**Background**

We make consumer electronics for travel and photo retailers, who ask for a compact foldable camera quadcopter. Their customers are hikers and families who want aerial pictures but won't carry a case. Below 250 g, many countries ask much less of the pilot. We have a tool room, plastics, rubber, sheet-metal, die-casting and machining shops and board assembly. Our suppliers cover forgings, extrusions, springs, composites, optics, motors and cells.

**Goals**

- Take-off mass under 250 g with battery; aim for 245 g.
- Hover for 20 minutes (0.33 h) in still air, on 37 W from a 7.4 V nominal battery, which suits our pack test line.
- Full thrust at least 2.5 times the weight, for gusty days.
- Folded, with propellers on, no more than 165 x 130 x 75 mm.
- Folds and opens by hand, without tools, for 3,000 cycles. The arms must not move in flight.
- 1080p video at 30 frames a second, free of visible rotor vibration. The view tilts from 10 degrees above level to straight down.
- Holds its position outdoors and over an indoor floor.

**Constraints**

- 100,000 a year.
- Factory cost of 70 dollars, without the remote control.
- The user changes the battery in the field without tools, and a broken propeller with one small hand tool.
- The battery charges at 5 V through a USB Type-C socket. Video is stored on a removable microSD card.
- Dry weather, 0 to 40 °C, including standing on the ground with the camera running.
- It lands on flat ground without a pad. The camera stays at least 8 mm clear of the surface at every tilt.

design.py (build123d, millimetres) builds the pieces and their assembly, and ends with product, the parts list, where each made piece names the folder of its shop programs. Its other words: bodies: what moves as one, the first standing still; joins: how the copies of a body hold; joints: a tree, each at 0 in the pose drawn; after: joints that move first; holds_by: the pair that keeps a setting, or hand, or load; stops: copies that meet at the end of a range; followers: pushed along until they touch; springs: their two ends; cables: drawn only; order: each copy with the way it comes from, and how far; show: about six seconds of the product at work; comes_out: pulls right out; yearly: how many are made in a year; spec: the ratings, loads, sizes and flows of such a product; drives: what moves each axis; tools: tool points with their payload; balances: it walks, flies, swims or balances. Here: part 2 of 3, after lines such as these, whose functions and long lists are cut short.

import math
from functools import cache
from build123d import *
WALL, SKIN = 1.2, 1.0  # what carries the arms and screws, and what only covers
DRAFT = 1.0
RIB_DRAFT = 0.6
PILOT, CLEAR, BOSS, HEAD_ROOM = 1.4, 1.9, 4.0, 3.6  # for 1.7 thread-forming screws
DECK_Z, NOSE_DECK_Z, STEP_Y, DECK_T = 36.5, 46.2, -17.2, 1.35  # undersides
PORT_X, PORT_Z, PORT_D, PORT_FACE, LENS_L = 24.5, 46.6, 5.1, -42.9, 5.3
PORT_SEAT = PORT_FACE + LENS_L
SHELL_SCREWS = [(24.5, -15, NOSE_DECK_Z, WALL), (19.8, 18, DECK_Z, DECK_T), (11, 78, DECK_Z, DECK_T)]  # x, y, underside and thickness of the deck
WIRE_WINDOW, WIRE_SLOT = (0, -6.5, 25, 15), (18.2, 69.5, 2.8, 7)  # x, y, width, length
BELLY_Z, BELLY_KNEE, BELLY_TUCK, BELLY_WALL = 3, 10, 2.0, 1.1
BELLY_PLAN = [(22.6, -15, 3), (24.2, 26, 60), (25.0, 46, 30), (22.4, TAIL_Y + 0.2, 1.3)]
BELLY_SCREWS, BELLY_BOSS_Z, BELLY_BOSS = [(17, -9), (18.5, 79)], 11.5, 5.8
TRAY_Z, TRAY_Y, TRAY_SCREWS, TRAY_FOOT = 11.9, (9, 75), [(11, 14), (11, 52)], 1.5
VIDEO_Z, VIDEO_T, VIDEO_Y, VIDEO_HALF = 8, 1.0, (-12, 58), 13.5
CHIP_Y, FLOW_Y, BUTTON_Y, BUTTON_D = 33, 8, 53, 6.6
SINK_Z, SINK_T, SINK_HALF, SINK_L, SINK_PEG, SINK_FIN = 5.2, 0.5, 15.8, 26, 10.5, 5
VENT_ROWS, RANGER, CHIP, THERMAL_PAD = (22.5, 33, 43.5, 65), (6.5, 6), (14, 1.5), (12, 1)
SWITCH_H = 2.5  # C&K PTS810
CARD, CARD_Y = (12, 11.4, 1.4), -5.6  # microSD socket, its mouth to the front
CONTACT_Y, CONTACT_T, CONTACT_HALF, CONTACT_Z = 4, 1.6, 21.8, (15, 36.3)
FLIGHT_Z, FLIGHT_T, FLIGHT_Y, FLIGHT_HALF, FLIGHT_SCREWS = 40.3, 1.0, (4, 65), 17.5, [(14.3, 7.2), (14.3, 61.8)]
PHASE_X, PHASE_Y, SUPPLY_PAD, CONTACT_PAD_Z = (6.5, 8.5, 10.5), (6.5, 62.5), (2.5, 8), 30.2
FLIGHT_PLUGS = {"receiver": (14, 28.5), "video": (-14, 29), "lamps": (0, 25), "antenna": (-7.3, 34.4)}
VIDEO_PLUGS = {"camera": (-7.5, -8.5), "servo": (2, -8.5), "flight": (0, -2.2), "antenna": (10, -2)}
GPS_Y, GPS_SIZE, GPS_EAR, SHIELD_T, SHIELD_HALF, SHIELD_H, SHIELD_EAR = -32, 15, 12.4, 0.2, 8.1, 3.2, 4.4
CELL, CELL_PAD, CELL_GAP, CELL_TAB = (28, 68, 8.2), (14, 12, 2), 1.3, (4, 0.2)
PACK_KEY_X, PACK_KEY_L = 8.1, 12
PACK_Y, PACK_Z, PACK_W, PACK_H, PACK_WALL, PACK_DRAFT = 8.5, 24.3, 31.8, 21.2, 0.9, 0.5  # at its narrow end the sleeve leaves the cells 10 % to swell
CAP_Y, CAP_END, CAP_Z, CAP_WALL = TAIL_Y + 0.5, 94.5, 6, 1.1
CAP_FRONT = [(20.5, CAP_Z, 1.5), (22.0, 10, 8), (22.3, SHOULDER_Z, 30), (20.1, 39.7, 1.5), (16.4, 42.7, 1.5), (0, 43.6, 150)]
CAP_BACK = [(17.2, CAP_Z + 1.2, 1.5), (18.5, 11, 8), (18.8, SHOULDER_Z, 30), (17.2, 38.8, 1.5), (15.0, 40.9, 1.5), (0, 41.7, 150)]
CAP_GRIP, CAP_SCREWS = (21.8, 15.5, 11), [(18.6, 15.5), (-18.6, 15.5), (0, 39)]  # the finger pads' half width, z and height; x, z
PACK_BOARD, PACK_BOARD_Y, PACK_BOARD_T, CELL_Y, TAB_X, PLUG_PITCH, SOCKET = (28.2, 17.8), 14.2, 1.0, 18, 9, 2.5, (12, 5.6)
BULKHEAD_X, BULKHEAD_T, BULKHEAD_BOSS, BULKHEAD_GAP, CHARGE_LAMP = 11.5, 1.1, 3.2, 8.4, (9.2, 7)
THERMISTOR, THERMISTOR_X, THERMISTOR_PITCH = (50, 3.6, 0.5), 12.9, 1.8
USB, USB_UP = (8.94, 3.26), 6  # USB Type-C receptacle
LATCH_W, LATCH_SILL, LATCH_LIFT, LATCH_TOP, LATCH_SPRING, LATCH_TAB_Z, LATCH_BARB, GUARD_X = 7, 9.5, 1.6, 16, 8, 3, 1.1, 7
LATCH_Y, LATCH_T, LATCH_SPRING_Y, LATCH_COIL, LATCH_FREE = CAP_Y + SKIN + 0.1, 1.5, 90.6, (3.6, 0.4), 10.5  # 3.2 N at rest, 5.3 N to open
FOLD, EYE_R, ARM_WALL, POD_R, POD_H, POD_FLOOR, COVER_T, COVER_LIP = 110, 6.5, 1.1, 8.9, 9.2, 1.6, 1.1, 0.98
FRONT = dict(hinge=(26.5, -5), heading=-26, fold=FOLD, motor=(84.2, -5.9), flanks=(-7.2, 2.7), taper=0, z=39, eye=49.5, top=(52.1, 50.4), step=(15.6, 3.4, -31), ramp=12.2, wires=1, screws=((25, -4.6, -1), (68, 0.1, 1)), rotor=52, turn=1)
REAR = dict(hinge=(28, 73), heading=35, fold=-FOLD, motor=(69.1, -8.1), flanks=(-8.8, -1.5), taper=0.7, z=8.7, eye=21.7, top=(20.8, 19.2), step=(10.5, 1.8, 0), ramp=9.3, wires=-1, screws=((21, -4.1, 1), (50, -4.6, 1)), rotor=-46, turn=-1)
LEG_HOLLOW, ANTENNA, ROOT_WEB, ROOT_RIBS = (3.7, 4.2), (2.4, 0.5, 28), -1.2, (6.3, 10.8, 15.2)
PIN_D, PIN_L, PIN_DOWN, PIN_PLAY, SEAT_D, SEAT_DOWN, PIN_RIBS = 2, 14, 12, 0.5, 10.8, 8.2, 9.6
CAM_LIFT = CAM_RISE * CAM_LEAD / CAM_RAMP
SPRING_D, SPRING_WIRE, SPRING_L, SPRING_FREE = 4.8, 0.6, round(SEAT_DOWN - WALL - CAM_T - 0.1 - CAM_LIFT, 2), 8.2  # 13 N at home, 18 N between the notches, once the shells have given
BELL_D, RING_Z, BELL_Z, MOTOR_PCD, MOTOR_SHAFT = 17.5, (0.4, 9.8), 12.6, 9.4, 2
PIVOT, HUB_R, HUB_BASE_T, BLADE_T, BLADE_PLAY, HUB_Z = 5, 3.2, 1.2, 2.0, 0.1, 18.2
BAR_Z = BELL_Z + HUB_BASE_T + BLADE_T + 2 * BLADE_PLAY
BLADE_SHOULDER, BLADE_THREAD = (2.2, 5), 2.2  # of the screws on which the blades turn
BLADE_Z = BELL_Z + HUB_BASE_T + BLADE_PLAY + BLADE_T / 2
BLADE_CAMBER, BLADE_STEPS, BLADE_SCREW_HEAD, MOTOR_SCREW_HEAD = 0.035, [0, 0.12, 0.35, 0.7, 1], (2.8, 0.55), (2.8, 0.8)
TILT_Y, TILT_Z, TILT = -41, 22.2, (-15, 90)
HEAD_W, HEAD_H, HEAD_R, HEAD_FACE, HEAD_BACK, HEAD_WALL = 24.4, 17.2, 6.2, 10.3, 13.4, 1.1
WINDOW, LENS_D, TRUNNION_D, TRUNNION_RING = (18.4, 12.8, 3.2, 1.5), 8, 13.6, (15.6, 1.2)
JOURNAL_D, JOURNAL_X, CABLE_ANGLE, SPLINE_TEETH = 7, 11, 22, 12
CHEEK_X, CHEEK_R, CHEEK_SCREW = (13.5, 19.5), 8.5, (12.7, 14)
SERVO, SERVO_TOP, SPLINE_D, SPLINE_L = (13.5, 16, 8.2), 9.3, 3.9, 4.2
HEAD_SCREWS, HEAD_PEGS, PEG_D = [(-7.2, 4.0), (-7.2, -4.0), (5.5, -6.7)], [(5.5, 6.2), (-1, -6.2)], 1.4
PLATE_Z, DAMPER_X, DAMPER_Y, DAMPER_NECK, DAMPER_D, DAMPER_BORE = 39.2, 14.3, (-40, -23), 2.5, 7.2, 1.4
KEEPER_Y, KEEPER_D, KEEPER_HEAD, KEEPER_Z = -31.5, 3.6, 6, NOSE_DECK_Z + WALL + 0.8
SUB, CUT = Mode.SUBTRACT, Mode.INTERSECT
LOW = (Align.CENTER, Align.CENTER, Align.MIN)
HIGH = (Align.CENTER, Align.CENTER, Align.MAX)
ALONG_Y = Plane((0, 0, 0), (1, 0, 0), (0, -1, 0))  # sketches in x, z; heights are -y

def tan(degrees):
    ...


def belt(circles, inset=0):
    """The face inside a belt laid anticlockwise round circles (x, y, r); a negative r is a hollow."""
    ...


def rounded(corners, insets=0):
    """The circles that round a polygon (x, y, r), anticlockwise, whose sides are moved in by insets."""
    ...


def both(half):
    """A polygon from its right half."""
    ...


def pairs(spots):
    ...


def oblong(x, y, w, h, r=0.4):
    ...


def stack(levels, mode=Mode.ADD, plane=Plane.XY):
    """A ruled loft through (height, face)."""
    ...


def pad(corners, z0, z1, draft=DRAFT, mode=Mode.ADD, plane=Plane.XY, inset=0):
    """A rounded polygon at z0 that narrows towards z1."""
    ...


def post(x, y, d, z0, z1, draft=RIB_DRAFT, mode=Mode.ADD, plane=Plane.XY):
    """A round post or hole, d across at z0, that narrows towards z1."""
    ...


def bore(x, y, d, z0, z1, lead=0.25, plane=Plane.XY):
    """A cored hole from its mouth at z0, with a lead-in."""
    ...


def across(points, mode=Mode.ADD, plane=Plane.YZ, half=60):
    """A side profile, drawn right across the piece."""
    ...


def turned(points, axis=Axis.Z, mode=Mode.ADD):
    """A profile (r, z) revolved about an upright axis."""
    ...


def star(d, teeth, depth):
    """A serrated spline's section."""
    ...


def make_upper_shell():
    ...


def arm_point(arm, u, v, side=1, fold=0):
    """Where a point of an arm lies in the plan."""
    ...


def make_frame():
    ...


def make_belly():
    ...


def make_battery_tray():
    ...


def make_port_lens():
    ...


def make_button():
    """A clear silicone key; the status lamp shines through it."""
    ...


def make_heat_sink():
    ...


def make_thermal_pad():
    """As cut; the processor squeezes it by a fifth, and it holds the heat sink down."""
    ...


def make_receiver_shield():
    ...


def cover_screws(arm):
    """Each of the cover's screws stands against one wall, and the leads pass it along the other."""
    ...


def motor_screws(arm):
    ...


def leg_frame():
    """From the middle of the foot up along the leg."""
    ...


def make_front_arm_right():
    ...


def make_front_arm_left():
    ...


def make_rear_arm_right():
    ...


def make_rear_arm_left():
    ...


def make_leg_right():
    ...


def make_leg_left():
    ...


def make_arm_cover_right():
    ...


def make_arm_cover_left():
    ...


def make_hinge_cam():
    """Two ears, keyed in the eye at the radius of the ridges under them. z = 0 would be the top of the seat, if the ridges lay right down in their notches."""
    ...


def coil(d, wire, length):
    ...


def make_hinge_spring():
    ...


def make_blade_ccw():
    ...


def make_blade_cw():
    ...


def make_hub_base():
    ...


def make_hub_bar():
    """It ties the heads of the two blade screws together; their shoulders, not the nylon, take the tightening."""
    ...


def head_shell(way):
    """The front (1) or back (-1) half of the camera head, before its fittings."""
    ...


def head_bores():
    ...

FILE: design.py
@cache
def make_camera_front():
    w, h, r, deep = WINDOW
    floor = HEAD_FACE - deep - HEAD_WALL
    with BuildPart() as room:
        pad(oblong(0, 0, HEAD_W, HEAD_H, HEAD_R), 0, floor, DRAFT, plane=ALONG_Y, inset=HEAD_WALL)
        for x, z in [*HEAD_SCREWS, *HEAD_PEGS]:
            post(x, z, 3.3, 0, floor + 1, -RIB_DRAFT, SUB, ALONG_Y)
        for x, z in ((0, 6.4), (2.2, -6.4)):  # the camera module's nest
            pad(oblong(x, z, 1, 4.1), floor - 2.5, floor + 1, -RIB_DRAFT, SUB, ALONG_Y)
        pad(oblong(7.5, 0, 1, 6), SERVO[2] / 2 + 0.05, floor + 1, -RIB_DRAFT, SUB, ALONG_Y)
    with BuildPart() as front:
        head_shell(1)
        add(room.part, mode=SUB)
        pad(oblong(0, 0, w, h, r), HEAD_FACE, HEAD_FACE - deep, 12, SUB, ALONG_Y)
        bore(0, 0, LENS_D, HEAD_FACE - deep, floor - 0.1, 0.3, ALONG_Y)
        head_bores()
        for x, z in HEAD_SCREWS:
            bore(x, z, 1.15, 0, 4.6, 0.2, ALONG_Y)
        for x, z in HEAD_PEGS:
            bore(x, z, PEG_D + 0.1, 0, 2.2, 0.2, ALONG_Y)
    return front.part


def screw_well(x, z, mode):
    """The way to a screw of the camera head; the one beside the servo is open to the underside."""
    if x < 0:
        post(x, z, 3.2, -HEAD_BACK, -WALL, RIB_DRAFT, mode, ALONG_Y)
    else:
        pad(oblong(x, z - 2, 3.2, 7.2, 1.5), -HEAD_BACK, -WALL, RIB_DRAFT, mode, ALONG_Y)


@cache
def make_camera_back():
    floor, nest = HEAD_WALL - HEAD_BACK, SERVO[2] / 2 + 0.02
    with BuildPart() as room:
        pad(oblong(0, 0, HEAD_W, HEAD_H, HEAD_R), 0, floor, DRAFT, plane=ALONG_Y, inset=HEAD_WALL)
        for x, z in HEAD_SCREWS[:2]:
            pad(oblong(x - 2.3, z + math.copysign(2.2, z), 10, 9.2, 2), 0, floor - 1, -RIB_DRAFT, SUB, ALONG_Y)
        for x, z, width in [(*HEAD_SCREWS[2], 5.4), *[(*peg, 2) for peg in HEAD_PEGS], (-1, 6, 1.5)]:  # the servo's nest, in which it is glued
            pad(oblong(x, math.copysign(nest + 3, z), width, 6), floor, 0, RIB_DRAFT, SUB, ALONG_Y)
        pad(oblong(SERVO_TOP + 2.1, 0, 4, 1), -5, floor - 1, -RIB_DRAFT, SUB, ALONG_Y)
        for x in (-1, 5.5):
            pad(oblong(x, 0, 1.2, 10), SERVO[2] / 2 - SERVO[1] - 0.02, floor - 1, -RIB_DRAFT, SUB, ALONG_Y)
    with BuildPart() as back:
        head_shell(-1)
        add(room.part, mode=SUB)
        head_bores()
        for x, z in HEAD_SCREWS:
            screw_well(x, z, SUB)
            post(x, z, 1.6, -WALL - 0.1, 0.1, 0, SUB, ALONG_Y)
        for x, z in HEAD_PEGS:  # they line up the halves of the bores
            post(x, z, PEG_D, 0, 1.3, RIB_DRAFT, plane=ALONG_Y)
            post(x, z, PEG_D - 0.03, 1.3, 1.7, 30, plane=ALONG_Y)
    return back.part


def cheek_plan(inset=0):
    top = PLATE_Z - TILT_Z
    return belt([(0, 0, CHEEK_R), (14.2, top - 5, 1.6), (14.2, top - 1.6, 1.6), (6.8, top - 1.6, 1.6)], inset)


def cheek_shell():
    """A right-hand cheek with its journal, open towards the head."""
    inner, outer = CHEEK_X
    with BuildPart(mode=Mode.PRIVATE) as room:
        stack([(inner, cheek_plan(HEAD_WALL)), (outer - HEAD_WALL, cheek_plan(HEAD_WALL + 0.08))], plane=Plane.YZ)
        pad(oblong(CHEEK_SCREW[0] + 2, CHEEK_SCREW[1] + 2, 9.8, 9.8, 2.7), inner, outer, -RIB_DRAFT, SUB, Plane.YZ)
        pad(oblong(9, 0, 14, 1.1), inner, outer, -RIB_DRAFT, SUB, Plane((0, 0, 0), (0, *CHEEK_SCREW), (1, 0, 0)))
    stack([(inner, cheek_plan()), (outer, cheek_plan((outer - inner) * tan(DRAFT)))], plane=Plane.YZ)
    fillet(faces().sort_by(Axis.X)[-1].edges(), 1.2)
    add(room.part, mode=SUB)
    post(0, 0, JOURNAL_D, JOURNAL_X + 0.4, outer - 0.5, -RIB_DRAFT, plane=Plane.YZ)
    post(0, 0, JOURNAL_D, JOURNAL_X + 0.4, JOURNAL_X, 25, plane=Plane.YZ)
    post(*CHEEK_SCREW, HEAD_ROOM, outer, inner + WALL, DRAFT, SUB, Plane.YZ)
    post(*CHEEK_SCREW, CLEAR, outer, inner - 0.1, 0, SUB, Plane.YZ)


@cache
def make_cheek_right():
    with BuildPart() as cheek:
        cheek_shell()
        end = SERVO_TOP + SPLINE_L  # the socket for the servo's spline and its screw
        extrude(Plane.YZ.offset(JOURNAL_X) * star(SPLINE_D + 0.04, SPLINE_TEETH, 0.3), end - JOURNAL_X, mode=SUB)
        post(0, 0, 4, CHEEK_X[1], end + WALL, DRAFT, SUB, Plane.YZ)
        post(0, 0, 1.8, CHEEK_X[1], end - 0.1, 0, SUB, Plane.YZ)
    return cheek.part


def cable_notch(mode, side=1):
    """Where the camera's cables leave the back of the left cheek."""
    way = Plane((0, 0, 0), Vector(0, 1, 0).rotate(Axis.X, CABLE_ANGLE), (1, 0, 0))
    pad(oblong(13.5, 0, 7, 3.6), side * (CHEEK_X[0] - 1), side * (CHEEK_X[1] - 1.8), DRAFT, mode, way)


@cache
def make_cheek_left():
    with BuildPart() as cheek:
        cheek_shell()
        way = Plane((0, 0, 0), Vector(0, 1, 0).rotate(Axis.X, CABLE_ANGLE), (1, 0, 0))  # the hollow pivot
        post(0, 0, 5, JOURNAL_X, CHEEK_X[1] - HEAD_WALL, RIB_DRAFT, SUB, way)
        pad(oblong(3, 0, 4, 2.8), JOURNAL_X, CHEEK_X[1] - HEAD_WALL, RIB_DRAFT, SUB, way)
        cable_notch(SUB)
        mirror(about=Plane.YZ, mode=Mode.REPLACE)
    return cheek.part


@cache
def make_damping_plate():
    """The heads of the keeper screws stand 0.8 clear of the nose deck, and catch the camera if a damper tears."""
    (front, rear), (y, z) = DAMPER_Y, (TILT_Y + CHEEK_SCREW[0], TILT_Z + CHEEK_SCREW[1])
    with BuildPart() as plate:
        with BuildSketch(Plane.XY.offset(PLATE_Z)):
            with Locations((0, (front + rear) / 2)):
                RectangleRounded(2 * CHEEK_X[1] - 3, rear - front + 6, 3.5)
            with Locations((0, KEEPER_Y)), GridLocations(0, 12.6, 1, 2):
                RectangleRounded(15, 6.4, 1.5, mode=SUB)
        extrude(amount=WALL)
        for side in (1, -1):
            pad(oblong(side * (CHEEK_X[0] - 2.7), y, 5.4, 3.8, 0.6), PLATE_Z + 0.1, z - 1.9, RIB_DRAFT)
            post(y, z, PILOT, side * (CHEEK_X[0] + 1), side * (CHEEK_X[0] - 4.5), 0, SUB, Plane.YZ)
            post(side * DAMPER_X, KEEPER_Y, KEEPER_D, KEEPER_Z, PLATE_Z + 1, -RIB_DRAFT)
        pad(oblong(0, KEEPER_Y, 2 * DAMPER_X, 1.1), PLATE_Z + 1, PLATE_Z + 4, RIB_DRAFT)
        for x in (DAMPER_X, -DAMPER_X):
            bore(x, KEEPER_Y, PILOT, KEEPER_Z, PLATE_Z + WALL)
            for y in DAMPER_Y:
                bore(x, y, DAMPER_NECK, PLATE_Z + WALL, PLATE_Z - 0.1, 0.3)
    return plate.part


@cache
def make_damper():
    """A cup whose thin floor bends, 0.17 N/mm at 30 Shore A: on four the camera's modes lie at 14, 37 and 62 Hz, under the rotors' 130 Hz.
    A pin in the hollow stem pushes it home from above. z = 0 is the top of the damping plate."""
    deck, rim, neck, hollow, skin, floor, rise = NOSE_DECK_Z - PLATE_Z - WALL, DAMPER_D / 2, DAMPER_NECK / 2, DAMPER_BORE / 2, 0.52, 3.6, 0.3
    top, barb = deck + WALL + 0.7, neck + 0.45
    with BuildPart() as damper:
        with BuildSketch(Plane.XZ) as section:
            Polygon((0, -WALL - 1.8), (0.6, -WALL - 1.8), (barb, -WALL - 0.3), (barb, -WALL), (neck, -WALL), (neck, 0), (barb + 0.1, 0), (barb + 0.1, 0.55), (neck, 0.7), (neck, floor),
                    (rim, floor + rise), (rim, deck - 0.6), (rim + 0.3, deck - 0.1), (rim + 0.3, deck), (rim, deck), (rim, deck + WALL), (rim + 0.9, deck + WALL), (rim + 0.9, top),
                    (rim - skin, top), (rim - skin, floor + skin + 0.8 * rise), (hollow, floor + skin - 0.2 * rise), (hollow, -WALL - 0.4), (0, -WALL - 0.9), align=None)
            for corner, r in (((rim, floor + rise), 1), ((rim - skin, floor + skin + 0.8 * rise), 1 - skin)):
                fillet(section.vertices().sort_by_distance((*corner, 0))[0], r)
        revolve(axis=Axis.Z)
    return damper.part


# ---------------------------------------------------------------- battery pack
def cap_plan(y, inset=0):
    t = (y - CAP_Y) / (CAP_END - CAP_Y)
    return -y, belt(rounded(both([tuple(a + (b - a) * t for a, b in zip(p, q)) for p, q in zip(CAP_FRONT, CAP_BACK)]), inset))


def cell_tabs(z=0):
    return pairs([(TAB_X, z + way * CELL[2] / 2) for way in (1, -1)])


def pack_screws(sunk=0):
    """Three draw the cap onto the sleeve's flange, and two the bulkhead onto the board."""
    spots = [*[(x, CAP_Y, z) for x, z in CAP_SCREWS], *pairs([(BULKHEAD_X, PACK_Y, PACK_Z)])]
    return [Location((x, y + sunk, z), (90, 0, 0)) for x, y, z in spots]


@cache
def make_pack_sleeve():
    section, front = oblong(0, PACK_Z, PACK_W, PACK_H, 2), (-PACK_Y + 0.1, -PACK_Y - PACK_WALL - 0.1, 0, SUB, ALONG_Y)
    with BuildPart() as room:
        pad(section, -CAP_Y - 2, -PACK_Y - PACK_WALL, PACK_DRAFT, plane=ALONG_Y, inset=PACK_WALL + 0.01 - 2 * tan(PACK_DRAFT))
        for x, z in pairs([(BULKHEAD_X, PACK_Z + way * (PACK_BOARD[1] / 2 + 0.3)) for way in (1, -1)]):  # the board's seats
            pad(oblong(x, z, 1, 2.6), -PACK_BOARD_Y, -PACK_Y, -RIB_DRAFT, SUB, ALONG_Y)
    with BuildPart() as sleeve:
        pad(section, -CAP_Y, -PACK_Y, PACK_DRAFT, plane=ALONG_Y)
        stack([cap_plan(y, CAP_WALL + 0.05) for y in (CAP_Y, CAP_Y + SKIN)], plane=ALONG_Y)
        for x, z in pairs([(PACK_KEY_X, PACK_Z + PACK_H / 2 + 0.2)]):  # keys: upside down, the pack stops short of the blades
            pad(oblong(x, z, 1.2, 1.7), -CAP_Y, PACK_KEY_L - CAP_Y, PACK_DRAFT, plane=ALONG_Y)
        add(room.part, mode=SUB)
        pad(oblong(0, PACK_Z, SOCKET[0] + 0.3, SOCKET[1] + 0.3), *front)
        pad(oblong(0, PACK_Z + USB_UP, USB[0] + 0.3, USB[1] + 0.3, 1.4), *front)
        post(CHARGE_LAMP[0], PACK_Z + CHARGE_LAMP[1], 1.2, *front)
        low, high = LATCH_SILL - LATCH_BARB - 0.1, LATCH_SILL + 0.1 + LATCH_T + LATCH_LIFT
        pad(oblong(0, (low + high) / 2, LATCH_W + 1, high - low), -CAP_Y + 0.1, -CAP_Y - SKIN - 0.1, 0, SUB, ALONG_Y)
        with Locations(*pack_screws()):
            CounterSinkHole(0.8, 1.35, SKIN + 0.1, 90)
    return sleeve.part


@cache
def make_bulkhead():
    """Screwed to the sleeve's front wall through the board, it clamps the board on its seats: the plugs' push ends here, and the cells' in a crash."""
    (width, height), face, back = PACK_BOARD, CELL_Y - BULKHEAD_T, PACK_BOARD_Y + PACK_BOARD_T
    with BuildPart() as bulkhead:
        pad(oblong(0, PACK_Z, width + 0.1, height + 0.1, 1), -CELL_Y, -face, plane=ALONG_Y)
        rib, stub = width - 2, (width - 2 - BULKHEAD_GAP) / 2  # the lower rib leaves a gap for the protection transistor
        for x, way, length in [(0, 1, rib), *pairs([((rib - stub) / 2, -1, stub)])]:
            pad(oblong(x, PACK_Z + way * (height - BULKHEAD_T) / 2, length, BULKHEAD_T + 0.05), -face, -back, RIB_DRAFT, plane=ALONG_Y)
        for x, z in pairs([(BULKHEAD_X, PACK_Z)]):
            post(x, z, BULKHEAD_BOSS + 0.1, -face, -PACK_Y - PACK_WALL - 0.05, plane=ALONG_Y)
            bore(x, z, 1.15, -PACK_Y - PACK_WALL - 0.05, -PACK_BOARD_Y, 0.2, ALONG_Y)
        with BuildSketch(ALONG_Y.offset(-CELL_Y)):
            with Locations(*cell_tabs(PACK_Z)):
                RectangleRounded(CELL_TAB[0] + 0.6, 1.8, 0.4)
            with Locations((THERMISTOR_X + 1, PACK_Z + CELL[2] / 2)):
                RectangleRounded(3.4, THERMISTOR_PITCH + 1, 0.4)
        extrude(amount=BULKHEAD_T, mode=SUB)
    return bulkhead.part


def latch_notch(mode):
    pad(oblong(0, CAP_Z, LATCH_W + 0.4, 4.4), -CAP_Y + 1, -LATCH_Y - LATCH_T - 0.15, RIB_DRAFT, mode, ALONG_Y)


def cap_body(inset=0):
    """The cap, or the room in it. Low on its flanks the taper is left out: these parallel pads are pinched to pull the pack."""
    (half, z, height), end = CAP_GRIP, CAP_END - inset
    with BuildPart() as body:
        stack([cap_plan(y, inset * CAP_WALL / SKIN) for y in (CAP_Y, end)], plane=ALONG_Y)
        if not inset:
            fillet(body.faces().sort_by(Axis.Y)[-1].edges(), 1)
        stack([(-y, belt(rounded(oblong(0, z, 2 * half, height, 2.5), inset + lean))) for y, lean in ((CAP_Y, 0), (end - 1.6, 0.08), (end - 1.1, 0.5))], plane=ALONG_Y)
    return body.part


@cache
def make_pack_cap():
    seat, ribs = LATCH_TOP + LATCH_SPRING, (-CELL_Y - CELL[1] - CELL_GAP, -CAP_END, -RIB_DRAFT, SUB, ALONG_Y)
    with BuildPart() as room:
        add(cap_body(SKIN))
        for x, z in pairs([(LATCH_W / 2 + 0.72, 11)]):  # the latch's guides
            pad(oblong(x, z, 1, 12), -LATCH_Y, -CAP_END, -RIB_DRAFT, SUB, ALONG_Y)
        pad(oblong(0, seat + 0.55, 6, 1), -LATCH_Y, -CAP_END, -RIB_DRAFT, SUB, ALONG_Y)
        pad(oblong(0, LATCH_TOP - LATCH_T - 0.52, 5, 1), -LATCH_Y - LATCH_T - 0.5, -CAP_END, -RIB_DRAFT, SUB, ALONG_Y)  # the ledge on which the latch rests
        for x, z in pairs([(2.9, PACK_Z), (6, PACK_Z)]):  # a grid that presses the cells to the bulkhead, through their pad
            pad(oblong(x, z, 0.95, CELL_PAD[1] - 0.6), *ribs)
        pad(oblong(0, PACK_Z + CELL_PAD[1] / 2 - 1.5, CELL_PAD[0], 0.95), *ribs)
        for x, z in CAP_SCREWS:
            pad(oblong(x + math.copysign(2, x), z, 7.2, 3.2, 1.5) if x else oblong(x, z + 2, 3.2, 7.2, 1.5), -CAP_Y - SKIN, -CAP_END, -RIB_DRAFT, SUB, ALONG_Y)
    with BuildPart() as cap:
        add(cap_body())
        for x in (GUARD_X, -GUARD_X):  # they keep a hand round the tail off the latch's tab
            pad(oblong(x, LATCH_TAB_Z + 1.7, 1.3, 4.6, 0.55), -CAP_Y, -CAP_END + 1.2, RIB_DRAFT, plane=ALONG_Y)
        add(room.part, mode=SUB)
        latch_notch(SUB)
        for x, z in CAP_SCREWS:
            bore(x, z, 1.15, -CAP_Y - SKIN, -CAP_Y - 5.3, 0.2, ALONG_Y)
        for z in (28, 31, 34):  # grip ridges
            pad(oblong(0, z, 16, 1.2, 0.55), -CAP_END + 0.2, -CAP_END - 0.4, 10, plane=ALONG_Y)
    return cap.part


@cache
def make_latch():
    """Pushed up by the thumb, its barb leaves the belly's rear wall; a hard push lands the tab on the cap."""
    y, t, sill, back, barb = LATCH_Y, LATCH_T, LATCH_SILL + 0.1, CAP_END - SKIN - 0.15, BELLY_PLAN[-1][1] - BELLY_WALL - 0.75
    side = [(y, LATCH_TAB_Z), (back, LATCH_TAB_Z + 0.8), (back, LATCH_TAB_Z + 0.8 + t), (y + t, LATCH_TAB_Z + 0.2 + t), (y + t, LATCH_TOP - t), (back, LATCH_TOP - t), (back, LATCH_TOP), (y, LATCH_TOP), (y, sill + t),
            (barb - 3.6, sill + t), (barb - 3.6, sill + 0.6), (barb - 0.8, sill - LATCH_BARB), (barb, sill - LATCH_BARB), (barb, sill), (y, sill)]
    with BuildPart() as latch:
        corners, lean = [(*corner, 0.3) for corner in side], LATCH_W / 2 * tan(RIB_DRAFT)
        stack([(x, belt(rounded(corners, inset))) for x, inset in ((-LATCH_W / 2, lean), (0, 0), (LATCH_W / 2, lean))], plane=Plane.YZ)
        post(0, LATCH_SPRING_Y, 2.6, LATCH_TOP - 0.2, LATCH_TOP + 5, 3)
    return latch.part


@cache
def make_cell_pad():
    """As cut, and squeezed by a third: one lies behind the cells, and one on each face of their rear end, which swells least."""
    with BuildPart() as foam:
        with BuildSketch():
            RectangleRounded(*CELL_PAD[:2], 1)
        extrude(amount=CELL_PAD[2])
    return foam.part


@cache
def make_latch_spring():
    return coil(*LATCH_COIL, LATCH_SPRING)


# ---------------------------------------------------------------- boards
def board(half, span, t, holes=(), r=2):
    with BuildPart() as blank:
        with BuildSketch():
            with Locations((0, sum(span) / 2)):
                RectangleRounded(2 * half, span[1] - span[0], r)
            for spot in pairs(holes):
                with Locations(spot):
                    Circle(CLEAR / 2, mode=SUB)
        extrude(amount=t)
    return blank.part


@cache
def make_flight_board():
    return board(FLIGHT_HALF, FLIGHT_Y, FLIGHT_T, FLIGHT_SCREWS)


@cache
def make_video_board():
    return board(VIDEO_HALF, VIDEO_Y, VIDEO_T, TRAY_SCREWS)


@cache
def make_contact_board():
    return board(CONTACT_HALF, [z - PACK_Z for z in CONTACT_Z], CONTACT_T, r=1)


@cache
def make_pack_board():
    width, height = PACK_BOARD
    with BuildPart() as blank:
        with BuildSketch():
            RectangleRounded(width, height, 1.5)
            with Locations(*pairs([(BULKHEAD_X, 0)])):
                Circle(BULKHEAD_BOSS / 2 + 0.15, mode=SUB)
        extrude(amount=PACK_BOARD_T)
    return blank.part


# ---------------------------------------------------------------- bought parts
@cache
def make_motor_base():
    with BuildPart() as base:
        turned([(2.5, 0), (7, 0), (7, 2.4), (3.2, 2.4), (3.2, 9.3), (2.5, 9.3), (2.5, 6.8), (2.1, 6.8), (2.1, 2.9), (2.5, 2.9)])
        with PolarLocations(MOTOR_PCD / 2, 3):
            Cylinder(0.8, 2.4, align=LOW, mode=SUB)
        with Locations((-6.2, 0, 0)):
            Box(4, 4.2, 2.4, align=LOW, mode=SUB)
    return base.part


@cache
def make_motor_stator():
    """Nine wound teeth on a laminated ring."""
    with BuildPart() as stator:
        with BuildSketch(Plane.XY.offset(3.5)):
            Circle(6.7)
            Circle(6.1, mode=SUB)
            with PolarLocations(6.4, 9, 20):
                Rectangle(2, 0.9, mode=SUB)
            Circle(4.1)
            with PolarLocations(5, 9):
                Rectangle(2.6, 1.2)
            Circle(3.2, mode=SUB)
        extrude(amount=5.4)
        with BuildSketch(Plane.YZ.offset(4.1)) as turn:
            with Locations((0, 6.2)):
                RectangleRounded(2.7, 7, 1.2)
        winding = extrude(amount=1.8, mode=Mode.PRIVATE)
        with PolarLocations(0, 9):
            add(winding)
    return stator.part


@cache
def make_motor_bearing():
    """MR52ZZ, 2 x 5 x 2.5."""
    return coil(5, 1.5, 2.5)


@cache
def make_motor_ring():
    """The steel ring with its twelve magnets."""
    with BuildPart() as ring:
        r, (low, high) = BELL_D / 2, RING_Z
        turned([(r - 0.5, low), (r - 0.15, low), (r, low + 0.15), (r, high - 0.2), (r - 0.2, high), (r - 0.5, high)])
        with BuildSketch(Plane.XY.offset(3.2)):
            with PolarLocations(7.65, 12):
                Rectangle(1.3, 3)
        extrude(amount=6)
    return ring.part

@cache
def make_motor_bell():
    """The open cap with its spoke, the shaft and the collar that retains it."""
    r, z, shaft = BELL_D / 2, RING_Z[1], MOTOR_SHAFT / 2
    with BuildPart() as bell:
        turned([(r - 1.5, z - 0.5), (r - 0.5, z - 0.5), (r - 0.5, z), (r - 0.15, z), (r - 0.15, z + 1.1), (r - 0.35, z + 1.3), (r - 0.15, z + 1.5), (r - 0.15, BELL_Z - 0.8), (r - 0.7, BELL_Z - 0.2), (r - 1.3, BELL_Z - 0.2), (r - 1.5, BELL_Z - 0.5)])
        with BuildSketch(Plane.XY.offset(BELL_Z)):
            Circle(r - 1)
            Rectangle(BELL_D, 4.6, mode=CUT)
            with Locations(*pairs([(PIVOT, 0)])):
                Circle(0.8, mode=SUB)
        extrude(amount=-2.3)
        turned([(0, -0.4), (1.6, -0.4), (1.6, 0.37), (shaft - 0.01, 0.37), (shaft - 0.01, 9.33), (1.6, 9.33), (1.6, BELL_Z - 1), (shaft, BELL_Z - 1), (shaft, BELL_Z + 1), (0, BELL_Z + 1)])
    return bell.part


@cache
def make_servo_case():
    long, wide = SERVO[1:]
    with BuildPart() as case:
        with Locations((SERVO_TOP - SERVO[0] / 2, (long - wide) / 2, 0)):
            Box(*SERVO)
        fillet(case.edges().filter_by(Axis.X), 0.6)
        post(0, 0, SPLINE_D + 0.1, SERVO_TOP, SERVO_TOP - 3, 0, SUB, Plane.YZ)
    return case.part


@cache
def make_servo_output():
    with BuildPart() as output:
        post(0, 0, SPLINE_D, SERVO_TOP - 2.95, JOURNAL_X - 0.2, 0, plane=Plane.YZ)
        extrude(Plane.YZ.offset(SERVO_TOP) * star(SPLINE_D, SPLINE_TEETH, 0.3), SPLINE_L)
        post(0, 0, 1.6, SERVO_TOP + SPLINE_L, SERVO_TOP, 0, SUB, Plane.YZ)
    return output.part


@cache
def make_camera_module():
    """Sensor, holder and lens; z = 0 is the holder's front face."""
    with BuildPart() as module:
        Box(8.5, 8.5, 3.3, align=HIGH)
        turned([(0, 0), (3.9, 0), (3.9, 0.8), (3.6, 1), (2.9, 1), (2.3, 0.55), (0, 0.55)])
        with Locations((0, 0, -2.6)):
            add(Solid.make_sphere(3.7, angle1=45))
    return module.part


@cache
def make_receiver():
    """A ceramic patch on its board and can."""
    with BuildPart() as receiver:
        Box(GPS_SIZE, GPS_SIZE, 2.4, align=LOW)
        pad(oblong(0, 0, GPS_SIZE - 0.4, GPS_SIZE - 0.4, 2), 2.4, 6.3, 0)
        pad(oblong(0, 0, GPS_SIZE - 4, GPS_SIZE - 4), 6.3, 6.35, 0)
        post(0, 1.5, 2.2, 6.3, 6.6, 30)
    return receiver.part


@cache
def make_cell():
    """A pouch with two tabs at its front, kinked for slack; their ends in the board's slots are left out."""
    (width, t), reach = CELL_TAB, CELL_Y - PACK_BOARD_Y - PACK_BOARD_T
    line = [(0.1, 0), (-1.3, 0), (-1.8, 0.5), (-2.3, 0), (-reach, 0)]
    with BuildPart() as cell:
        Box(*CELL, align=(Align.CENTER, Align.MIN, Align.CENTER))
        fillet(cell.edges().filter_by(Axis.Y), 1.5)
        for x in (TAB_X, -TAB_X):
            across([*[(y, z - t / 2) for y, z in line], *[(y, z + t / 2) for y, z in line[::-1]]], plane=Plane.YZ.offset(x), half=width / 2)
    return cell.part


@cache
def make_thermistor():
    """A film strip along the cell's side, x = 0, with its bead at the far end; y = 0 is the back of the board."""
    (length, width, t), pin, start = THERMISTOR, THERMISTOR_X - CELL[0] / 2, CELL_Y - PACK_BOARD_Y - PACK_BOARD_T
    with BuildPart() as strip:
        with Locations((0, start + 0.2, 0)):
            Box(0.2, length - 6, width, align=(Align.MIN, Align.MIN, Align.CENTER))
        with Locations((0, start + length - 9, 0)):
            Box(t, 2.5, 2, align=(Align.MIN, Align.MIN, Align.CENTER))
        for z in (THERMISTOR_PITCH / 2, -THERMISTOR_PITCH / 2):
            across([(pin - 0.5, 0), (0, 0), (0.2, 0.2), (0.2, start + 1), (0, start + 1), (0, 0.2), (pin - 0.5, 0.2)], plane=Plane.XY.offset(z), half=0.3)
    return strip.part


def blades():
    return [(k * PLUG_PITCH, 0) for k in (-1.5, -0.5, 0.5, 1.5)]


@cache
def make_blade_plug():
    with BuildPart() as plug:
        Box(SOCKET[0] + 1, SOCKET[1] + 0.4, PACK_Y - CONTACT_Y - CONTACT_T, align=LOW)
        with BuildSketch(plug.faces().sort_by(Axis.Z)[-1]):
            with Locations(*blades()):
                Rectangle(0.6, 3.4)
        extrude(amount=4.6)
    return plug.part


@cache
def make_blade_socket():
    with BuildPart() as socket:
        Box(*SOCKET, PACK_BOARD_Y - PACK_Y, align=LOW)
        with BuildSketch(socket.faces().sort_by(Axis.Z)[-1]):
            with Locations(*blades()):
                Rectangle(0.64, 3.7)
        extrude(amount=-5, mode=SUB)
    return socket.part


@cache
def make_charging_socket():
    high = PACK_BOARD_Y - PACK_Y
    with BuildPart() as socket:
        pad(oblong(0, 0, *USB, 1.3), 0, high, 0)
        pad(oblong(0, 0, 8.34, 2.56, 1.2), 0.6, high, 0, SUB)
        Box(6.69, 0.7, high - 1.2, align=LOW)
    return socket.part


@cache
def make_card_socket():
    with BuildPart() as socket:
        Box(*CARD, align=LOW)
        with Locations((0, 1, 0.3)):
            Box(11.2, CARD[1], 0.9, align=LOW, mode=SUB)
    return socket.part


def block(*size):
    with BuildPart() as part:
        Box(*size, align=LOW)
    return part.part


@cache
def make_camera_processor():
    """The body of an eLQFP-128, without its leads."""
    return block(*CHIP[:1], *CHIP)


@cache
def make_antenna():
    return block(*ANTENNA)


@cache
def make_switch():
    with BuildPart() as switch:
        Box(4.2, 3.2, SWITCH_H - 0.4, align=LOW)
        Cylinder(0.9, SWITCH_H, align=LOW)
    return switch.part


@cache
def make_lamp():
    with BuildPart() as lamp:
        Cylinder(1.5, 5.16, align=LOW)
        fillet(lamp.edges().sort_by(Axis.Z)[-1], 1.45)
        Cylinder(1.9, 1, align=LOW)
        with Locations(*pairs([(1.25, 0)])):
            Box(0.5, 0.5, 4, align=HIGH)
    return lamp.part


@cache
def make_hinge_pin():
    with BuildPart() as pin:
        Cylinder(PIN_D / 2, PIN_L, align=LOW)
        chamfer(pin.edges().filter_by(GeomType.CIRCLE), 0.2)
    return pin.part


def screw(d, length, head, high, point=0.0, sunk=False):
    """A cross-recessed screw; z = 0 is the face that bears, or the top of a countersunk head."""
    tip = [(0, -length), (0.1 * d, -length), (d / 2, point - length)] if point else [(0, -length), (0.38 * d, -length), (d / 2, 0.12 * d - length)]
    top = [(d / 2, (d - head) / 2), (head / 2, 0), (0, 0)] if sunk else [(d / 2, 0), (head / 2, 0), (head / 2, 0.55 * high), (0.33 * head, high), (0, high)]
    with BuildPart() as part:
        turned(tip + top)
        with Locations((0, 0, high)):
            for turn in (0, 90):
                Box(0.5 * head, 0.12 * head, 0.35 * d, rotation=(0, 0, turn), align=HIGH, mode=SUB)
    return part.part


def tapping(d, length):
    return screw(d, length, 1.9 * d, 0.83 * d, 0.8 * d)


@cache
def make_shell_screw():
    return tapping(1.7, 5)


@cache
def make_belly_screw():
    return tapping(1.7, 6)


@cache
def make_keeper_screw():
    with BuildPart() as part:
        with Locations((0, 0, 0.4)):
            add(tapping(1.7, 5.4))
        turned([(0.6, 0), (KEEPER_HEAD / 2, 0), (KEEPER_HEAD / 2, 0.4), (0.6, 0.4)])
    return part.part


@cache
def make_camera_screw():
    return tapping(1.4, 5)


@cache
def make_cover_screw():
    return screw(1.4, 5, 2.6, 0, 1.1, sunk=True)


@cache
def make_motor_screw():
    return screw(1.6, 3.5, *MOTOR_SCREW_HEAD)


@cache
def make_spline_screw():
    return screw(1.6, 4.5, *MOTOR_SCREW_HEAD)


@cache
def make_blade_screw():
    (d, length), (head, high) = BLADE_SHOULDER, BLADE_SCREW_HEAD
    with BuildPart() as part:
        add(screw(1.6, length + BLADE_THREAD, head, high))
        turned([(d / 4, -length), (d / 2 - 0.05, -length), (d / 2, 0.15 - length), (d / 2, 0), (d / 4, 0)])
    return part.part


# ---------------------------------------------------------------- places
CORNERS = [("front right", FRONT, 1), ("front left", FRONT, -1), ("rear right", REAR, 1), ("rear left", REAR, -1)]
FLIP, FORWARD = Rot(180, 0, 0), Rot(90, 0, 0)
TILT_AXIS = Pos(0, TILT_Y, TILT_Z)


def on_arm(arm, side, u=0, v=0, z=0):
    return Location((*arm_point(arm, u, v, side), z), (0, 0, 90 + side * (arm["heading"] - 90)))


def on_pod(arm, side):
    return on_arm(arm, side, *arm["motor"], arm["z"] + POD_H)


def on_rotor(arm, side):
    return Location(on_pod(arm, side).position, (0, 0, side * arm["rotor"]))


def on_pivots(arm, side, z):
    return [on_rotor(arm, side) * Rot(0, 0, turn) * Pos(PIVOT, 0, z) for turn in (0, 180)]


def in_leg(side):
    """The antenna lies on the drafted wall of the leg's hollow."""
    plane = leg_frame()[0]
    place = Location(plane) * Pos(0, LEG_HOLLOW[1] / 2 - ANTENNA[1] / 2 - 0.01, 2.55) * Rot(-RIB_DRAFT, 0, 0)
    origin, x, z = [Vector(p.X, side * p.Y, p.Z) for p in (place.position, Plane(place).x_dir, Plane(place).z_dir)]
    return on_arm(FRONT, side) * Location(Plane(origin, x, z))


def blade_copies(hand):
    return [place for _, arm, side in CORNERS if arm["turn"] * side == hand for place in on_pivots(arm, side, BLADE_Z)]


if __name__ == "__main__":
    arms = [(arm, side) for _, arm, side in CORNERS]
    assembly = Compound(children=[
        Location() * make_frame(),  # Frame-1
        Location() * make_upper_shell(),  # Upper shell-1
        Location() * make_belly(),  # Belly-1
        Location() * make_battery_tray(),  # Battery tray-1
        *[Pos(x, y, z) * FLIP * make_shell_screw() for x, y, z, _ in pairs(SHELL_SCREWS)],  # Shell screw
        *[Pos(x, y, BELLY_BOSS_Z - WALL) * FLIP * make_belly_screw() for x, y in pairs(BELLY_SCREWS)],  # Belly screw
        *[Pos(x, y, VIDEO_Z + VIDEO_T + TRAY_FOOT) * make_belly_screw() for x, y in pairs(TRAY_SCREWS)],  # Belly screw
        *[Pos(side * PORT_X, PORT_SEAT, PORT_Z) * FORWARD * make_port_lens() for side in (1, -1)],  # Port lens
        *[Pos(side * PORT_X, PORT_SEAT + 1, PORT_Z) * FORWARD * make_lamp() for side in (1, -1)],  # Lamp
        Pos(0, 0, FLIGHT_Z) * make_flight_board(),  # Flight board-1
        *[Pos(x, y, FLIGHT_Z + FLIGHT_T) * make_shell_screw() for x, y in pairs(FLIGHT_SCREWS)],  # Shell screw
        Pos(0, GPS_Y, NOSE_DECK_Z + WALL) * make_receiver_shield(),  # Receiver shield-1
        Pos(0, GPS_Y, NOSE_DECK_Z + WALL + SHIELD_T) * make_receiver(),  # Receiver-1
        *[Pos(0, GPS_Y + way * GPS_EAR, NOSE_DECK_Z + WALL + SHIELD_T) * make_shell_screw() for way in (-1, 1)],  # Shell screw
        Pos(0, 0, VIDEO_Z) * make_video_board(),  # Video board-1
        Pos(0, CHIP_Y, VIDEO_Z) * FLIP * make_camera_processor(),  # Camera processor-1
        Pos(0, BUTTON_Y, VIDEO_Z) * FLIP * make_switch(),  # Switch-1
        Pos(0, CARD_Y, VIDEO_Z) * FLIP * make_card_socket(),  # Card socket-1
        Pos(0, BUTTON_Y, BELLY_Z) * make_button(),  # Button-1
        Pos(0, CHIP_Y, SINK_Z) * make_heat_sink(),  # Heat sink-1
        Pos(0, CHIP_Y, SINK_Z + SINK_T) * make_thermal_pad(),  # Thermal pad-1
        Pos(0, CONTACT_Y + CONTACT_T, PACK_Z) * FORWARD * make_contact_board(),  # Contact board-1
        Pos(0, CONTACT_Y + CONTACT_T, PACK_Z) * Rot(-90, 0, 0) * make_blade_plug(),  # Blade plug-1
        on_arm(FRONT, 1) * make_front_arm_right(),  # Front arm right-1
        on_arm(FRONT, -1) * make_front_arm_left(),  # Front arm left-1
        on_arm(REAR, 1) * make_rear_arm_right(),  # Rear arm right-1
        on_arm(REAR, -1) * make_rear_arm_left(),  # Rear arm left-1
        on_arm(FRONT, 1) * make_leg_right(),  # Leg right-1
        on_arm(FRONT, -1) * make_leg_left(),  # Leg left-1
        on_arm(REAR, 1) * make_arm_cover_right(),  # Arm cover right-1
        on_arm(REAR, -1) * make_arm_cover_left(),  # Arm cover left-1
        *[in_leg(side) * make_antenna() for side in (1, -1)],  # Antenna
        *[on_arm(arm, side, u, v, arm["z"] + 0.05) * FLIP * make_cover_screw() for arm, side in arms for u, v in cover_screws(arm)],  # Cover screw
        *[on_arm(arm, side, z=arm["eye"] - PIN_DOWN) * make_hinge_pin() for arm, side in arms],  # Hinge pin
        *[on_arm(arm, side, z=arm["eye"] - SEAT_DOWN + CAM_LIFT) * make_hinge_cam() for arm, side in arms],  # Hinge cam
        *[on_arm(arm, side, z=arm["eye"] - WALL - SPRING_L) * make_hinge_spring() for arm, side in arms],  # Hinge spring
        *[on_pod(arm, side) * make_motor_base() for arm, side in arms],  # Motor base
        *[on_pod(arm, side) * make_motor_stator() for arm, side in arms],  # Motor stator
        *[on_pod(arm, side) * Pos(0, 0, z) * make_motor_bearing() for arm, side in arms for z in (0.4, 6.8)],  # Motor bearing
        *[on_rotor(arm, side) * make_motor_ring() for arm, side in arms],  # Motor ring
        *[on_rotor(arm, side) * make_motor_bell() for arm, side in arms],  # Motor bell
        *[on_arm(arm, side, u, v, arm["z"] + POD_H - POD_FLOOR) * FLIP * make_motor_screw() for arm, side in arms for u, v in motor_screws(arm)],  # Motor screw
        *[on_rotor(arm, side) * Pos(0, 0, BELL_Z) * make_hub_base() for arm, side in arms],  # Hub base
        *[on_rotor(arm, side) * Pos(0, 0, BAR_Z) * make_hub_bar() for arm, side in arms],  # Hub bar
        *[place * make_blade_cw() for place in blade_copies(-1)],  # Blade CW
        *[place * make_blade_ccw() for place in blade_copies(1)],  # Blade CCW
        *[place * make_blade_screw() for arm, side in arms for place in on_pivots(arm, side, BELL_Z + BLADE_SHOULDER[1])],  # Blade screw
        Location() * make_damping_plate(),  # Damping plate-1
        *[Pos(x, y, PLATE_Z + WALL) * make_damper() for x, y in pairs([(DAMPER_X, y) for y in DAMPER_Y])],  # Damper
        *[Pos(x, y, KEEPER_Z) * make_keeper_screw() for x, y in pairs([(DAMPER_X, KEEPER_Y)])],  # Keeper screw
        TILT_AXIS * make_cheek_right(),  # Cheek right-1
        TILT_AXIS * make_cheek_left(),  # Cheek left-1
        *[TILT_AXIS * Pos(side * (CHEEK_X[0] + WALL), *CHEEK_SCREW) * Rot(0, side * 90, 0) * make_shell_screw() for side in (1, -1)],  # Shell screw
        TILT_AXIS * make_camera_front(),  # Camera front-1
        TILT_AXIS * make_camera_back(),  # Camera back-1
        TILT_AXIS * Pos(0, WINDOW[3] + HEAD_WALL - HEAD_FACE, 0) * FORWARD * make_camera_module(),  # Camera module-1
        TILT_AXIS * make_servo_case(),  # Servo case-1
        TILT_AXIS * make_servo_output(),  # Servo output-1
        TILT_AXIS * Pos(SERVO_TOP + SPLINE_L + WALL, 0, 0) * Rot(0, 90, 0) * make_spline_screw(),  # Spline screw-1
        *[TILT_AXIS * Pos(x, WALL, z) * Rot(-90, 0, 0) * make_camera_screw() for x, z in HEAD_SCREWS],  # Camera screw
        Location() * make_pack_sleeve(),  # Pack sleeve-1
        Location() * make_pack_cap(),  # Pack cap-1
        *[Pos(0, CELL_Y, PACK_Z + way * CELL[2] / 2) * make_cell() for way in (1, -1)],  # Cell
        Pos(0, CELL_Y + CELL[1] + CELL_PAD[2], PACK_Z) * FORWARD * make_cell_pad(),  # Cell pad-1
        *[Pos(0, CELL_Y + CELL[1] - CELL_PAD[1] / 2 - 1, PACK_Z) * Rot(0, turn, 0) * Pos(0, 0, CELL[2]) * make_cell_pad() for turn in (0, 180)],  # Cell pad
        Pos(CELL[0] / 2, PACK_BOARD_Y + PACK_BOARD_T, PACK_Z + CELL[2] / 2) * make_thermistor(),  # Thermistor-1
        Location() * make_bulkhead(),  # Bulkhead-1
        *[place * make_cover_screw() for place in pack_screws(0.05)],  # Cover screw
        Pos(0, PACK_BOARD_Y + PACK_BOARD_T, PACK_Z) * FORWARD * make_pack_board(),  # Pack board-1
        Pos(0, PACK_BOARD_Y, PACK_Z) * FORWARD * make_blade_socket(),  # Blade socket-1
        Pos(0, PACK_BOARD_Y, PACK_Z + USB_UP) * FORWARD * make_charging_socket(),  # Charging socket-1
        Location() * make_latch(),  # Latch-1
        Pos(0, LATCH_SPRING_Y, LATCH_TOP) * make_latch_spring(),  # Latch spring-1
    ])


# ---------------------------------------------------------------- cables
PHASE_D, COAX_D = 1.2, 0.8
UP, DOWN, AFT, FORE = (0, 0, 1), (0, 0, -1), (0, 1, 0), (0, -1, 0)
FLIGHT_TOP, VIDEO_TOP = FLIGHT_Z + FLIGHT_T, VIDEO_Z + VIDEO_T


def cable(d, colour, *runs):
    return {"d": d, "finish": f"{colour} plastic", "through": [stop for run in runs for stop in run]}


def fixed(side, *stops, body="body"):
    return [[body, [side * p[0], *p[1:]], [side * way[0], *way[1:]]] for p, way in stops]


def along_arm(name, arm, side, *stops):
    def turn(u, v, z):
        way = Vector(u, v).rotate(Axis.Z, arm["heading"])
        return [side * way.X, way.Y, z]

    return [[f"{name} arm", [*arm_point(arm, *p[:2], side), p[2]], turn(*way)] for p, way in stops]


def lead_height(arm, level):
    """In the eye the leads lie one above the other, the coax (0) lowest."""
    return arm["eye"] - 7 + (PHASE_D + 0.1) * level


def beam_run(arm, level):
    """From the pod past the cover's screws to the back of the eye."""
    (near, far), low, high, inward = arm["flanks"], arm["z"] + 1.9 + (PHASE_D + 0.1) * level, lead_height(arm, level), (-1, 0, 0)
    if arm is FRONT:
        return [((68, near + 2.6, low), inward), ((28, far - 2.4, high), inward), ((13, 1.8, high), (-1, 0.2, 0)), ((4, 4.05, high), (-1, 0.18, 0)), ((0, 4.3, high), inward), ((-5, 4.3, high), inward)]
    return [((53, near + 1.9, low), inward), ((47, near + 1.9, low), inward), ((18, near + 1.9, high), inward), ((2, -4.3, high), inward), ((-1, -4.3, high), inward), ((-4.9, -2.75, high), (-1, 0.05, 0))]


def fold_loop(z):
    """Behind a front eye: the loop that gives the fold its slack."""
    return [((20.2, 1.5, z), (-1, -0.3, 0)), ((16.8, -4, z), FORE), ((13, -7.8, z), (-1, 0, 0))]


def phase_lead(name, arm, side, k):
    (u, v), pod, x, z = arm["motor"], arm["z"] + POD_H, PHASE_X[k], lead_height(arm, k + 1)
    start = (u - 5.4, v + (PHASE_D + 0.1) * (k - 1))
    motor = [((*start, pod + 2.7), DOWN), ((*start, pod + 0.4 * k - 1.2), DOWN)]
    if arm is FRONT:
        inside = [*fold_loop(z), ((9.2, -4, z + 0.5), AFT), ((x, 2.6, z + 1.5), AFT), ((x, PHASE_Y[0], FLIGHT_TOP), DOWN)]
    else:
        x, y = PHASE_X[-1 - k], WIRE_SLOT[1] + 1.6 * (k - 1)
        loop = [((21.4, 64 - 0.2 * k, z + 0.8), (-0.6, -0.7, 0.35)), ((18.4, 58.5 + 1.4 * k, 23.5), (-0.1, 0, 1)), ((WIRE_SLOT[0], 62 + k, 28 - 0.6 * k), (0, 1, 0.4))]  # the fold's slack
        inside = [*loop, ((WIRE_SLOT[0], y, DECK_Z + 1), UP), ((14.5, y + 0.8, FLIGHT_TOP + 0.3), (-1, 0, 0.4)),
                  ((x + 0.4, PHASE_Y[1] + 3.4, FLIGHT_TOP + 3.2), (-0.3, -1, 0.1)), ((x, PHASE_Y[1], FLIGHT_TOP), DOWN)]
    return cable(PHASE_D, ("dark grey", "grey", "black")[k], along_arm(name, arm, side, *motor, *beam_run(arm, k + 1)), fixed(side, *inside))


def service_loop(x, y, z, r):
    """A turn of slack in the well ahead of the contact board, entered going down at (x, y, z): it lets the lead be plugged with the belly 45 lower."""
    way = -math.copysign(1, x)
    return [((x, y, z), DOWN), ((x + way * r, y + 0.3, z - r), (way, 0, 0)), ((x + 2 * way * r, y + 0.6, z), UP), ((x + way * r, y + 0.9, z + r), (-way, 0, 0)), ((x, y + 1.2, z), DOWN)]


def antenna_lead(name, arm, side):
    """The right one goes to the video radio in the belly, the left one to the control radio on the flight board."""
    (u, v), (plane, _), (x, y) = arm["motor"], leg_frame(), FLIGHT_PLUGS["antenna"]
    leg = [(tuple(plane.from_local_coords(p)), tuple(plane.z_dir)) for p in ((0, 1.7, 2.55 + ANTENNA[2]), (-0.8, 0.5, 38.5))]
    if side > 0:
        inside = [((9.4, -7.4, DECK_Z + 2), DOWN), *service_loop(13.5, -3.6, 20, 7), ((*VIDEO_PLUGS["antenna"], VIDEO_TOP), DOWN)]
    else:
        inside = [((10.8, -5, 42.5), AFT), ((12.2, 3, 46), AFT), ((10, 22, 47.5), AFT), ((-x, y - 3, FLIGHT_TOP + 3.2), AFT), ((-x, y, FLIGHT_TOP), DOWN)]
    return cable(COAX_D, "grey", along_arm(name, arm, side, *leg, ((u + 2, v - 0.5, arm["z"] + 2.6), (-1, 0, 0)), *beam_run(arm, 0)), fixed(side, *fold_loop(lead_height(arm, 0)), *inside))


def receiver_lead(k):
    """Three twisted pairs: supply, serial line and the compass's bus."""
    (x, y), off = FLIGHT_PLUGS["receiver"], 2 * (k - 1)
    return cable(0.9, ("red", "grey", "blue")[k], fixed(1, ((5 - off / 2, GPS_Y + GPS_SIZE / 2, 49.3), AFT), ((8 - off / 2, -12, 50.5), AFT), ((x - 1 - off / 2, y + off - 6, 49.5), AFT), ((x, y + off, FLIGHT_TOP), DOWN)))


def supply_lead(side):
    (x, y), z, top = SUPPLY_PAD, CONTACT_PAD_Z, FLIGHT_TOP + 5.5
    r = (top - z) / 2
    return cable(1.8, "red" if side > 0 else "black", fixed(side, ((x, CONTACT_Y, z), FORE), ((x, -1, z), FORE), ((x, -1 - r, z + r), UP), ((x, -1, top), AFT), ((x, y - 5.5, top), AFT), ((x, y, FLIGHT_TOP), DOWN)))


def lamp_lead(side, pole):
    x, (_, y), z = PORT_X + 1.25 * pole, FLIGHT_PLUGS["lamps"], NOSE_DECK_Z + WALL + 1.2
    return cable(0.6, "red" if pole > 0 else "black", fixed(side, ((x, PORT_SEAT + 5, PORT_Z), AFT), ((21.5 + 0.5 * pole, -26, z), (-0.5, 1, 0)), ((19.5 + 0.5 * pole, -18, z + 0.5), (-0.3, 1, 0)),
                                                            ((5 + 0.5 * pole, 8, z - 0.4), (-0.3, 1, 0)), ((1 + 0.5 * pole, y - 4, z), AFT), ((1 + 0.5 * pole, y, FLIGHT_TOP), DOWN)))


def head_lead(d, plug, start, lift):
    """Out of the camera head through the hollow left pivot, with a free loop to the belly."""
    (x, y), way = VIDEO_PLUGS[plug], Vector(0, 1, 0).rotate(Axis.X, CABLE_ANGLE)

    def spot(x, out):
        return x, TILT_Y + way.Y * out - way.Z * lift, TILT_Z + way.Z * out + way.Y * lift

    return cable(d, "black", fixed(1, (tuple(Vector(0, TILT_Y, TILT_Z) + Vector(start)), (-1, 0, 0)), (spot(-10, 0), (-1, 0, 0)), body="camera"),
                 fixed(1, (spot(-12.4, 0), (-1, 0, 0)), (spot(-16, 3.6), tuple(way)), (spot(-15.8, 14), tuple(way)), ((-10 + 2 * lift, BELLY_PLAN[0][1] - 1.5, 31), AFT),
                       *service_loop(-12 + 2 * lift, -9.5 - 3 * lift, 21.5, 7), ((x, y, VIDEO_TOP), DOWN)))


# Supply rails
#   VBAT  7.4 V, 5 A in hover and 20 A peak: cells -> pack board (protection, trips at 24 A) -> blade plug -> contact board (fuses, 24 A) -> two 18 AWG leads -> flight board
#   +5V   1.5 A: step-down converter on the flight board -> video lead -> video board and servo; receiver lead; lamps
#   +3V3  0.1 A: a linear regulator on the flight board, always on; 0.05 A: another behind the 5 V, for the motor controllers
#   +3V3, +1V8 and +1V2 of the video board, 0.7, 0.2 and 0.5 A: two step-down converters and a linear regulator on it -> processor, video radio, card, camera module
#   VBUS  5 V, 2 A: USB socket of the pack, when it is out -> ESD array -> boost charger with balancer, lamp and the thermistor on the cells -> cells
# Loads
#   motors 1 to 4: one sensorless controller, three half bridges and a shunt each on the flight board, which limit it to 5 A; three 24 AWG phase leads through arm and eye; no encoders or brakes; the controllers let the motors coast, as braking would pull the arms towards the fold
#   tilt servo, with its own potentiometer: video board, servo lead through the left pivot;  camera module: video board, two MIPI lanes in the camera lead beside it
#   receiver and compass: flight board, receiver lead;  inertial sensor and barometer: on the flight board;  flow sensor and range finder: under the video board;  temperature sensor: on the video board, beside the processor
#   nose lamps: flight board, two leads each;  control radio: flight board, coax through the left front arm;  video radio: video board, coax through the right one
#   button: video board -> video lead -> controller, which switches the motor controllers' supply off; every gate is then pulled shut, which cuts the drives
# The phase and supply leads are soldered to the flight board from above, before the upper shell goes on
# The flight board's plugs differ in size: 7 ways for the receiver, 6 for the video lead, 4 for the lamps
CABLES = [
    *[phase_lead(*corner, k) for corner in CORNERS for k in range(3)],
    *[antenna_lead(*corner) for corner in CORNERS[:2]],
    *[supply_lead(side) for side in (1, -1)],
    *[lamp_lead(side, pole) for side in (1, -1) for pole in (1, -1)],
    head_lead(1.2, "camera", (-4.25, -5, -0.6), -0.6),
    head_lead(0.9, "servo", (SERVO_TOP - SERVO[0], 1.5, 0.6), 0.55),
    *[receiver_lead(k) for k in range(3)],
    cable(1.2, "grey", fixed(1, ((*VIDEO_PLUGS["flight"], VIDEO_TOP), UP), ((-5.5, -0.5, 22), UP), ((-5.5, -4, 42), UP), ((-7, 2, 50), AFT), ((FLIGHT_PLUGS["video"][0], 23.5, 48), AFT), ((*FLIGHT_PLUGS["video"], FLIGHT_TOP), DOWN))),
]


# ---------------------------------------------------------------- product
def made(names, material, finish, **more):
    return {name: {"folder": name.lower().replace(" ", "_"), "material": material, "finish": finish, **more} for name in names}


def bought(name, finish, grams, **more):
    return {"bought": name, "finish": finish, "grams": grams, **more}


def thread(male, d, pitch, start, end):
    return {"male": male, "d": d, "pitch": pitch, "from": list(start), "to": list(end)}


def copies(name, *numbers):
    return [f"{name}-{n}" for n in numbers]


def put(names, way=UP, travel=25, **more):
    return {"put": [names] if isinstance(names, str) else names, "from": list(way), "travel": travel, **more}


def spot(place):
    return list(place.position)


MOTOR, SERVO_UNIT = "brushless outrunner motor 1306 2700 KV 7.4 V 37 W, 9N12P", "micro servo 2 g, 5 V 1 W, 250:1 gear train with potentiometer"
BLACK, ARM_BLACK = "#2b2b2d plastic", "#262628 plastic"
PIECES = {
    **made(["Frame", "Upper shell", "Belly", "Battery tray", "Camera front", "Camera back", "Cheek right", "Cheek left", "Damping plate", "Pack cap", "Pack sleeve", "Bulkhead"], "PC-ABS", BLACK),
    **made(["Front arm right", "Front arm left", "Rear arm right", "Rear arm left", "Leg right", "Leg left", "Arm cover right", "Arm cover left", "Hub base", "Hub bar"], "PA6-GF30", ARM_BLACK),
    **made(["Blade CW", "Blade CCW"], "PA6-GF30", "#333335 plastic"),
    **made(["Hinge cam"], "acetal (POM)", "white plastic"),
    **made(["Latch"], "acetal (POM)", BLACK),
    **made(["Port lens"], "PC", "#17191c plastic"),
    **made(["Damper"], "silicone", "dark grey rubber"),
    **made(["Button"], "silicone", "clear"),
    **made(["Thermal pad"], "silicone", "#7f9fc0 rubber"),  # ceramic-filled gap filler
    **made(["Cell pad"], "foam", "black rubber"),
    **made(["Hinge spring", "Latch spring"], "spring steel", "steel"),
    **made(["Heat sink"], "aluminium 5052-H32", "aluminium"),
    **made(["Receiver shield"], "nickel silver", "steel"),
    **made(["Flight board", "Video board", "Contact board", "Pack board"], "FR4", "#1c6b3a plastic"),
    "Motor base": bought(MOTOR, "black paint", 1.1, threads=[thread(False, 1.6, 0.35, (p.X, p.Y, 0), (p.X, p.Y, 2.4)) for p in (Vector(MOTOR_PCD / 2, 0).rotate(Axis.Z, a) for a in (0, 120, 240))]),
    "Motor stator": bought(MOTOR, "#3d1f16 paint", 3.7),
    "Motor bearing": bought(MOTOR, "steel", 0.2),
    "Motor ring": bought(MOTOR, "#5a5b5f paint", 3.0),
    "Motor bell": bought(MOTOR, "black paint", 1.3, threads=[thread(False, 1.6, 0.35, (x, 0, BELL_Z), (x, 0, BELL_Z - 2.3)) for x in (PIVOT, -PIVOT)]),
    "Servo case": bought(SERVO_UNIT, "#27406e plastic", 2.0),
    "Servo output": bought(SERVO_UNIT, "white plastic", 0.1, threads=[thread(False, 1.6, 0.35, (SERVO_TOP + SPLINE_L, 0, 0), (SERVO_TOP, 0, 0))]),
    "Camera module": bought("5 MP camera module OV5640 8.5 x 8.5 with lens, MIPI CSI-2, 1080p30, 3.3 V 0.3 W", "#101615 plastic", 0.6),
    "Camera processor": bought("camera processor Allwinner V3s with H.264 encoder and 64 MB of DDR2, eLQFP-128 14 x 14, 3.3 V 1 W", "black plastic", 0.6),
    "Receiver": bought("GNSS receiver with compass and 15 x 15 patch, 5 V 0.2 W", "#c9a58a plastic", 3.4),
    "Antenna": bought("2.4 and 5 GHz strip antenna 28 x 2.4", "#1c6b3a plastic", 0.1),
    "Cell": bought("lithium polymer cell 822868, 3.7 V 1700 mAh 15C", "aluminium", 32),
    "Thermistor": bought("film NTC thermistor 103JT-050, 10 kilohm", "#c98a2b plastic", 0.05),
    "Blade plug": bought("battery blade connector plug, 4 blades at 2.5, 25 A", "brass", 0.7),
    "Blade socket": bought("battery blade connector socket, 4 ways at 2.5, 25 A", "black plastic", 0.7),
    "Charging socket": bought("USB Type-C receptacle, upright, 6 pins, 5 V 3 A", "steel", 0.4),
    "Card socket": bought("microSD card socket, push-pull, SMD", "steel", 0.3),
    "Switch": bought("tactile switch PTS810, 4.2 x 3.2 x 2.5 SMD, 12 V 50 mA", "steel", 0.05),
    "Lamp": {"bought": "LED 3", "finish": "clear"},
    "Hinge pin": {"bought": "ISO2338 2x14"},
    "Shell screw": {"bought": "TAPPING 1.7x5", "finish": "blackened steel"},
    "Belly screw": {"bought": "TAPPING 1.7x6", "finish": "blackened steel"},
    "Camera screw": {"bought": "TAPPING 1.4x5", "finish": "blackened steel"},
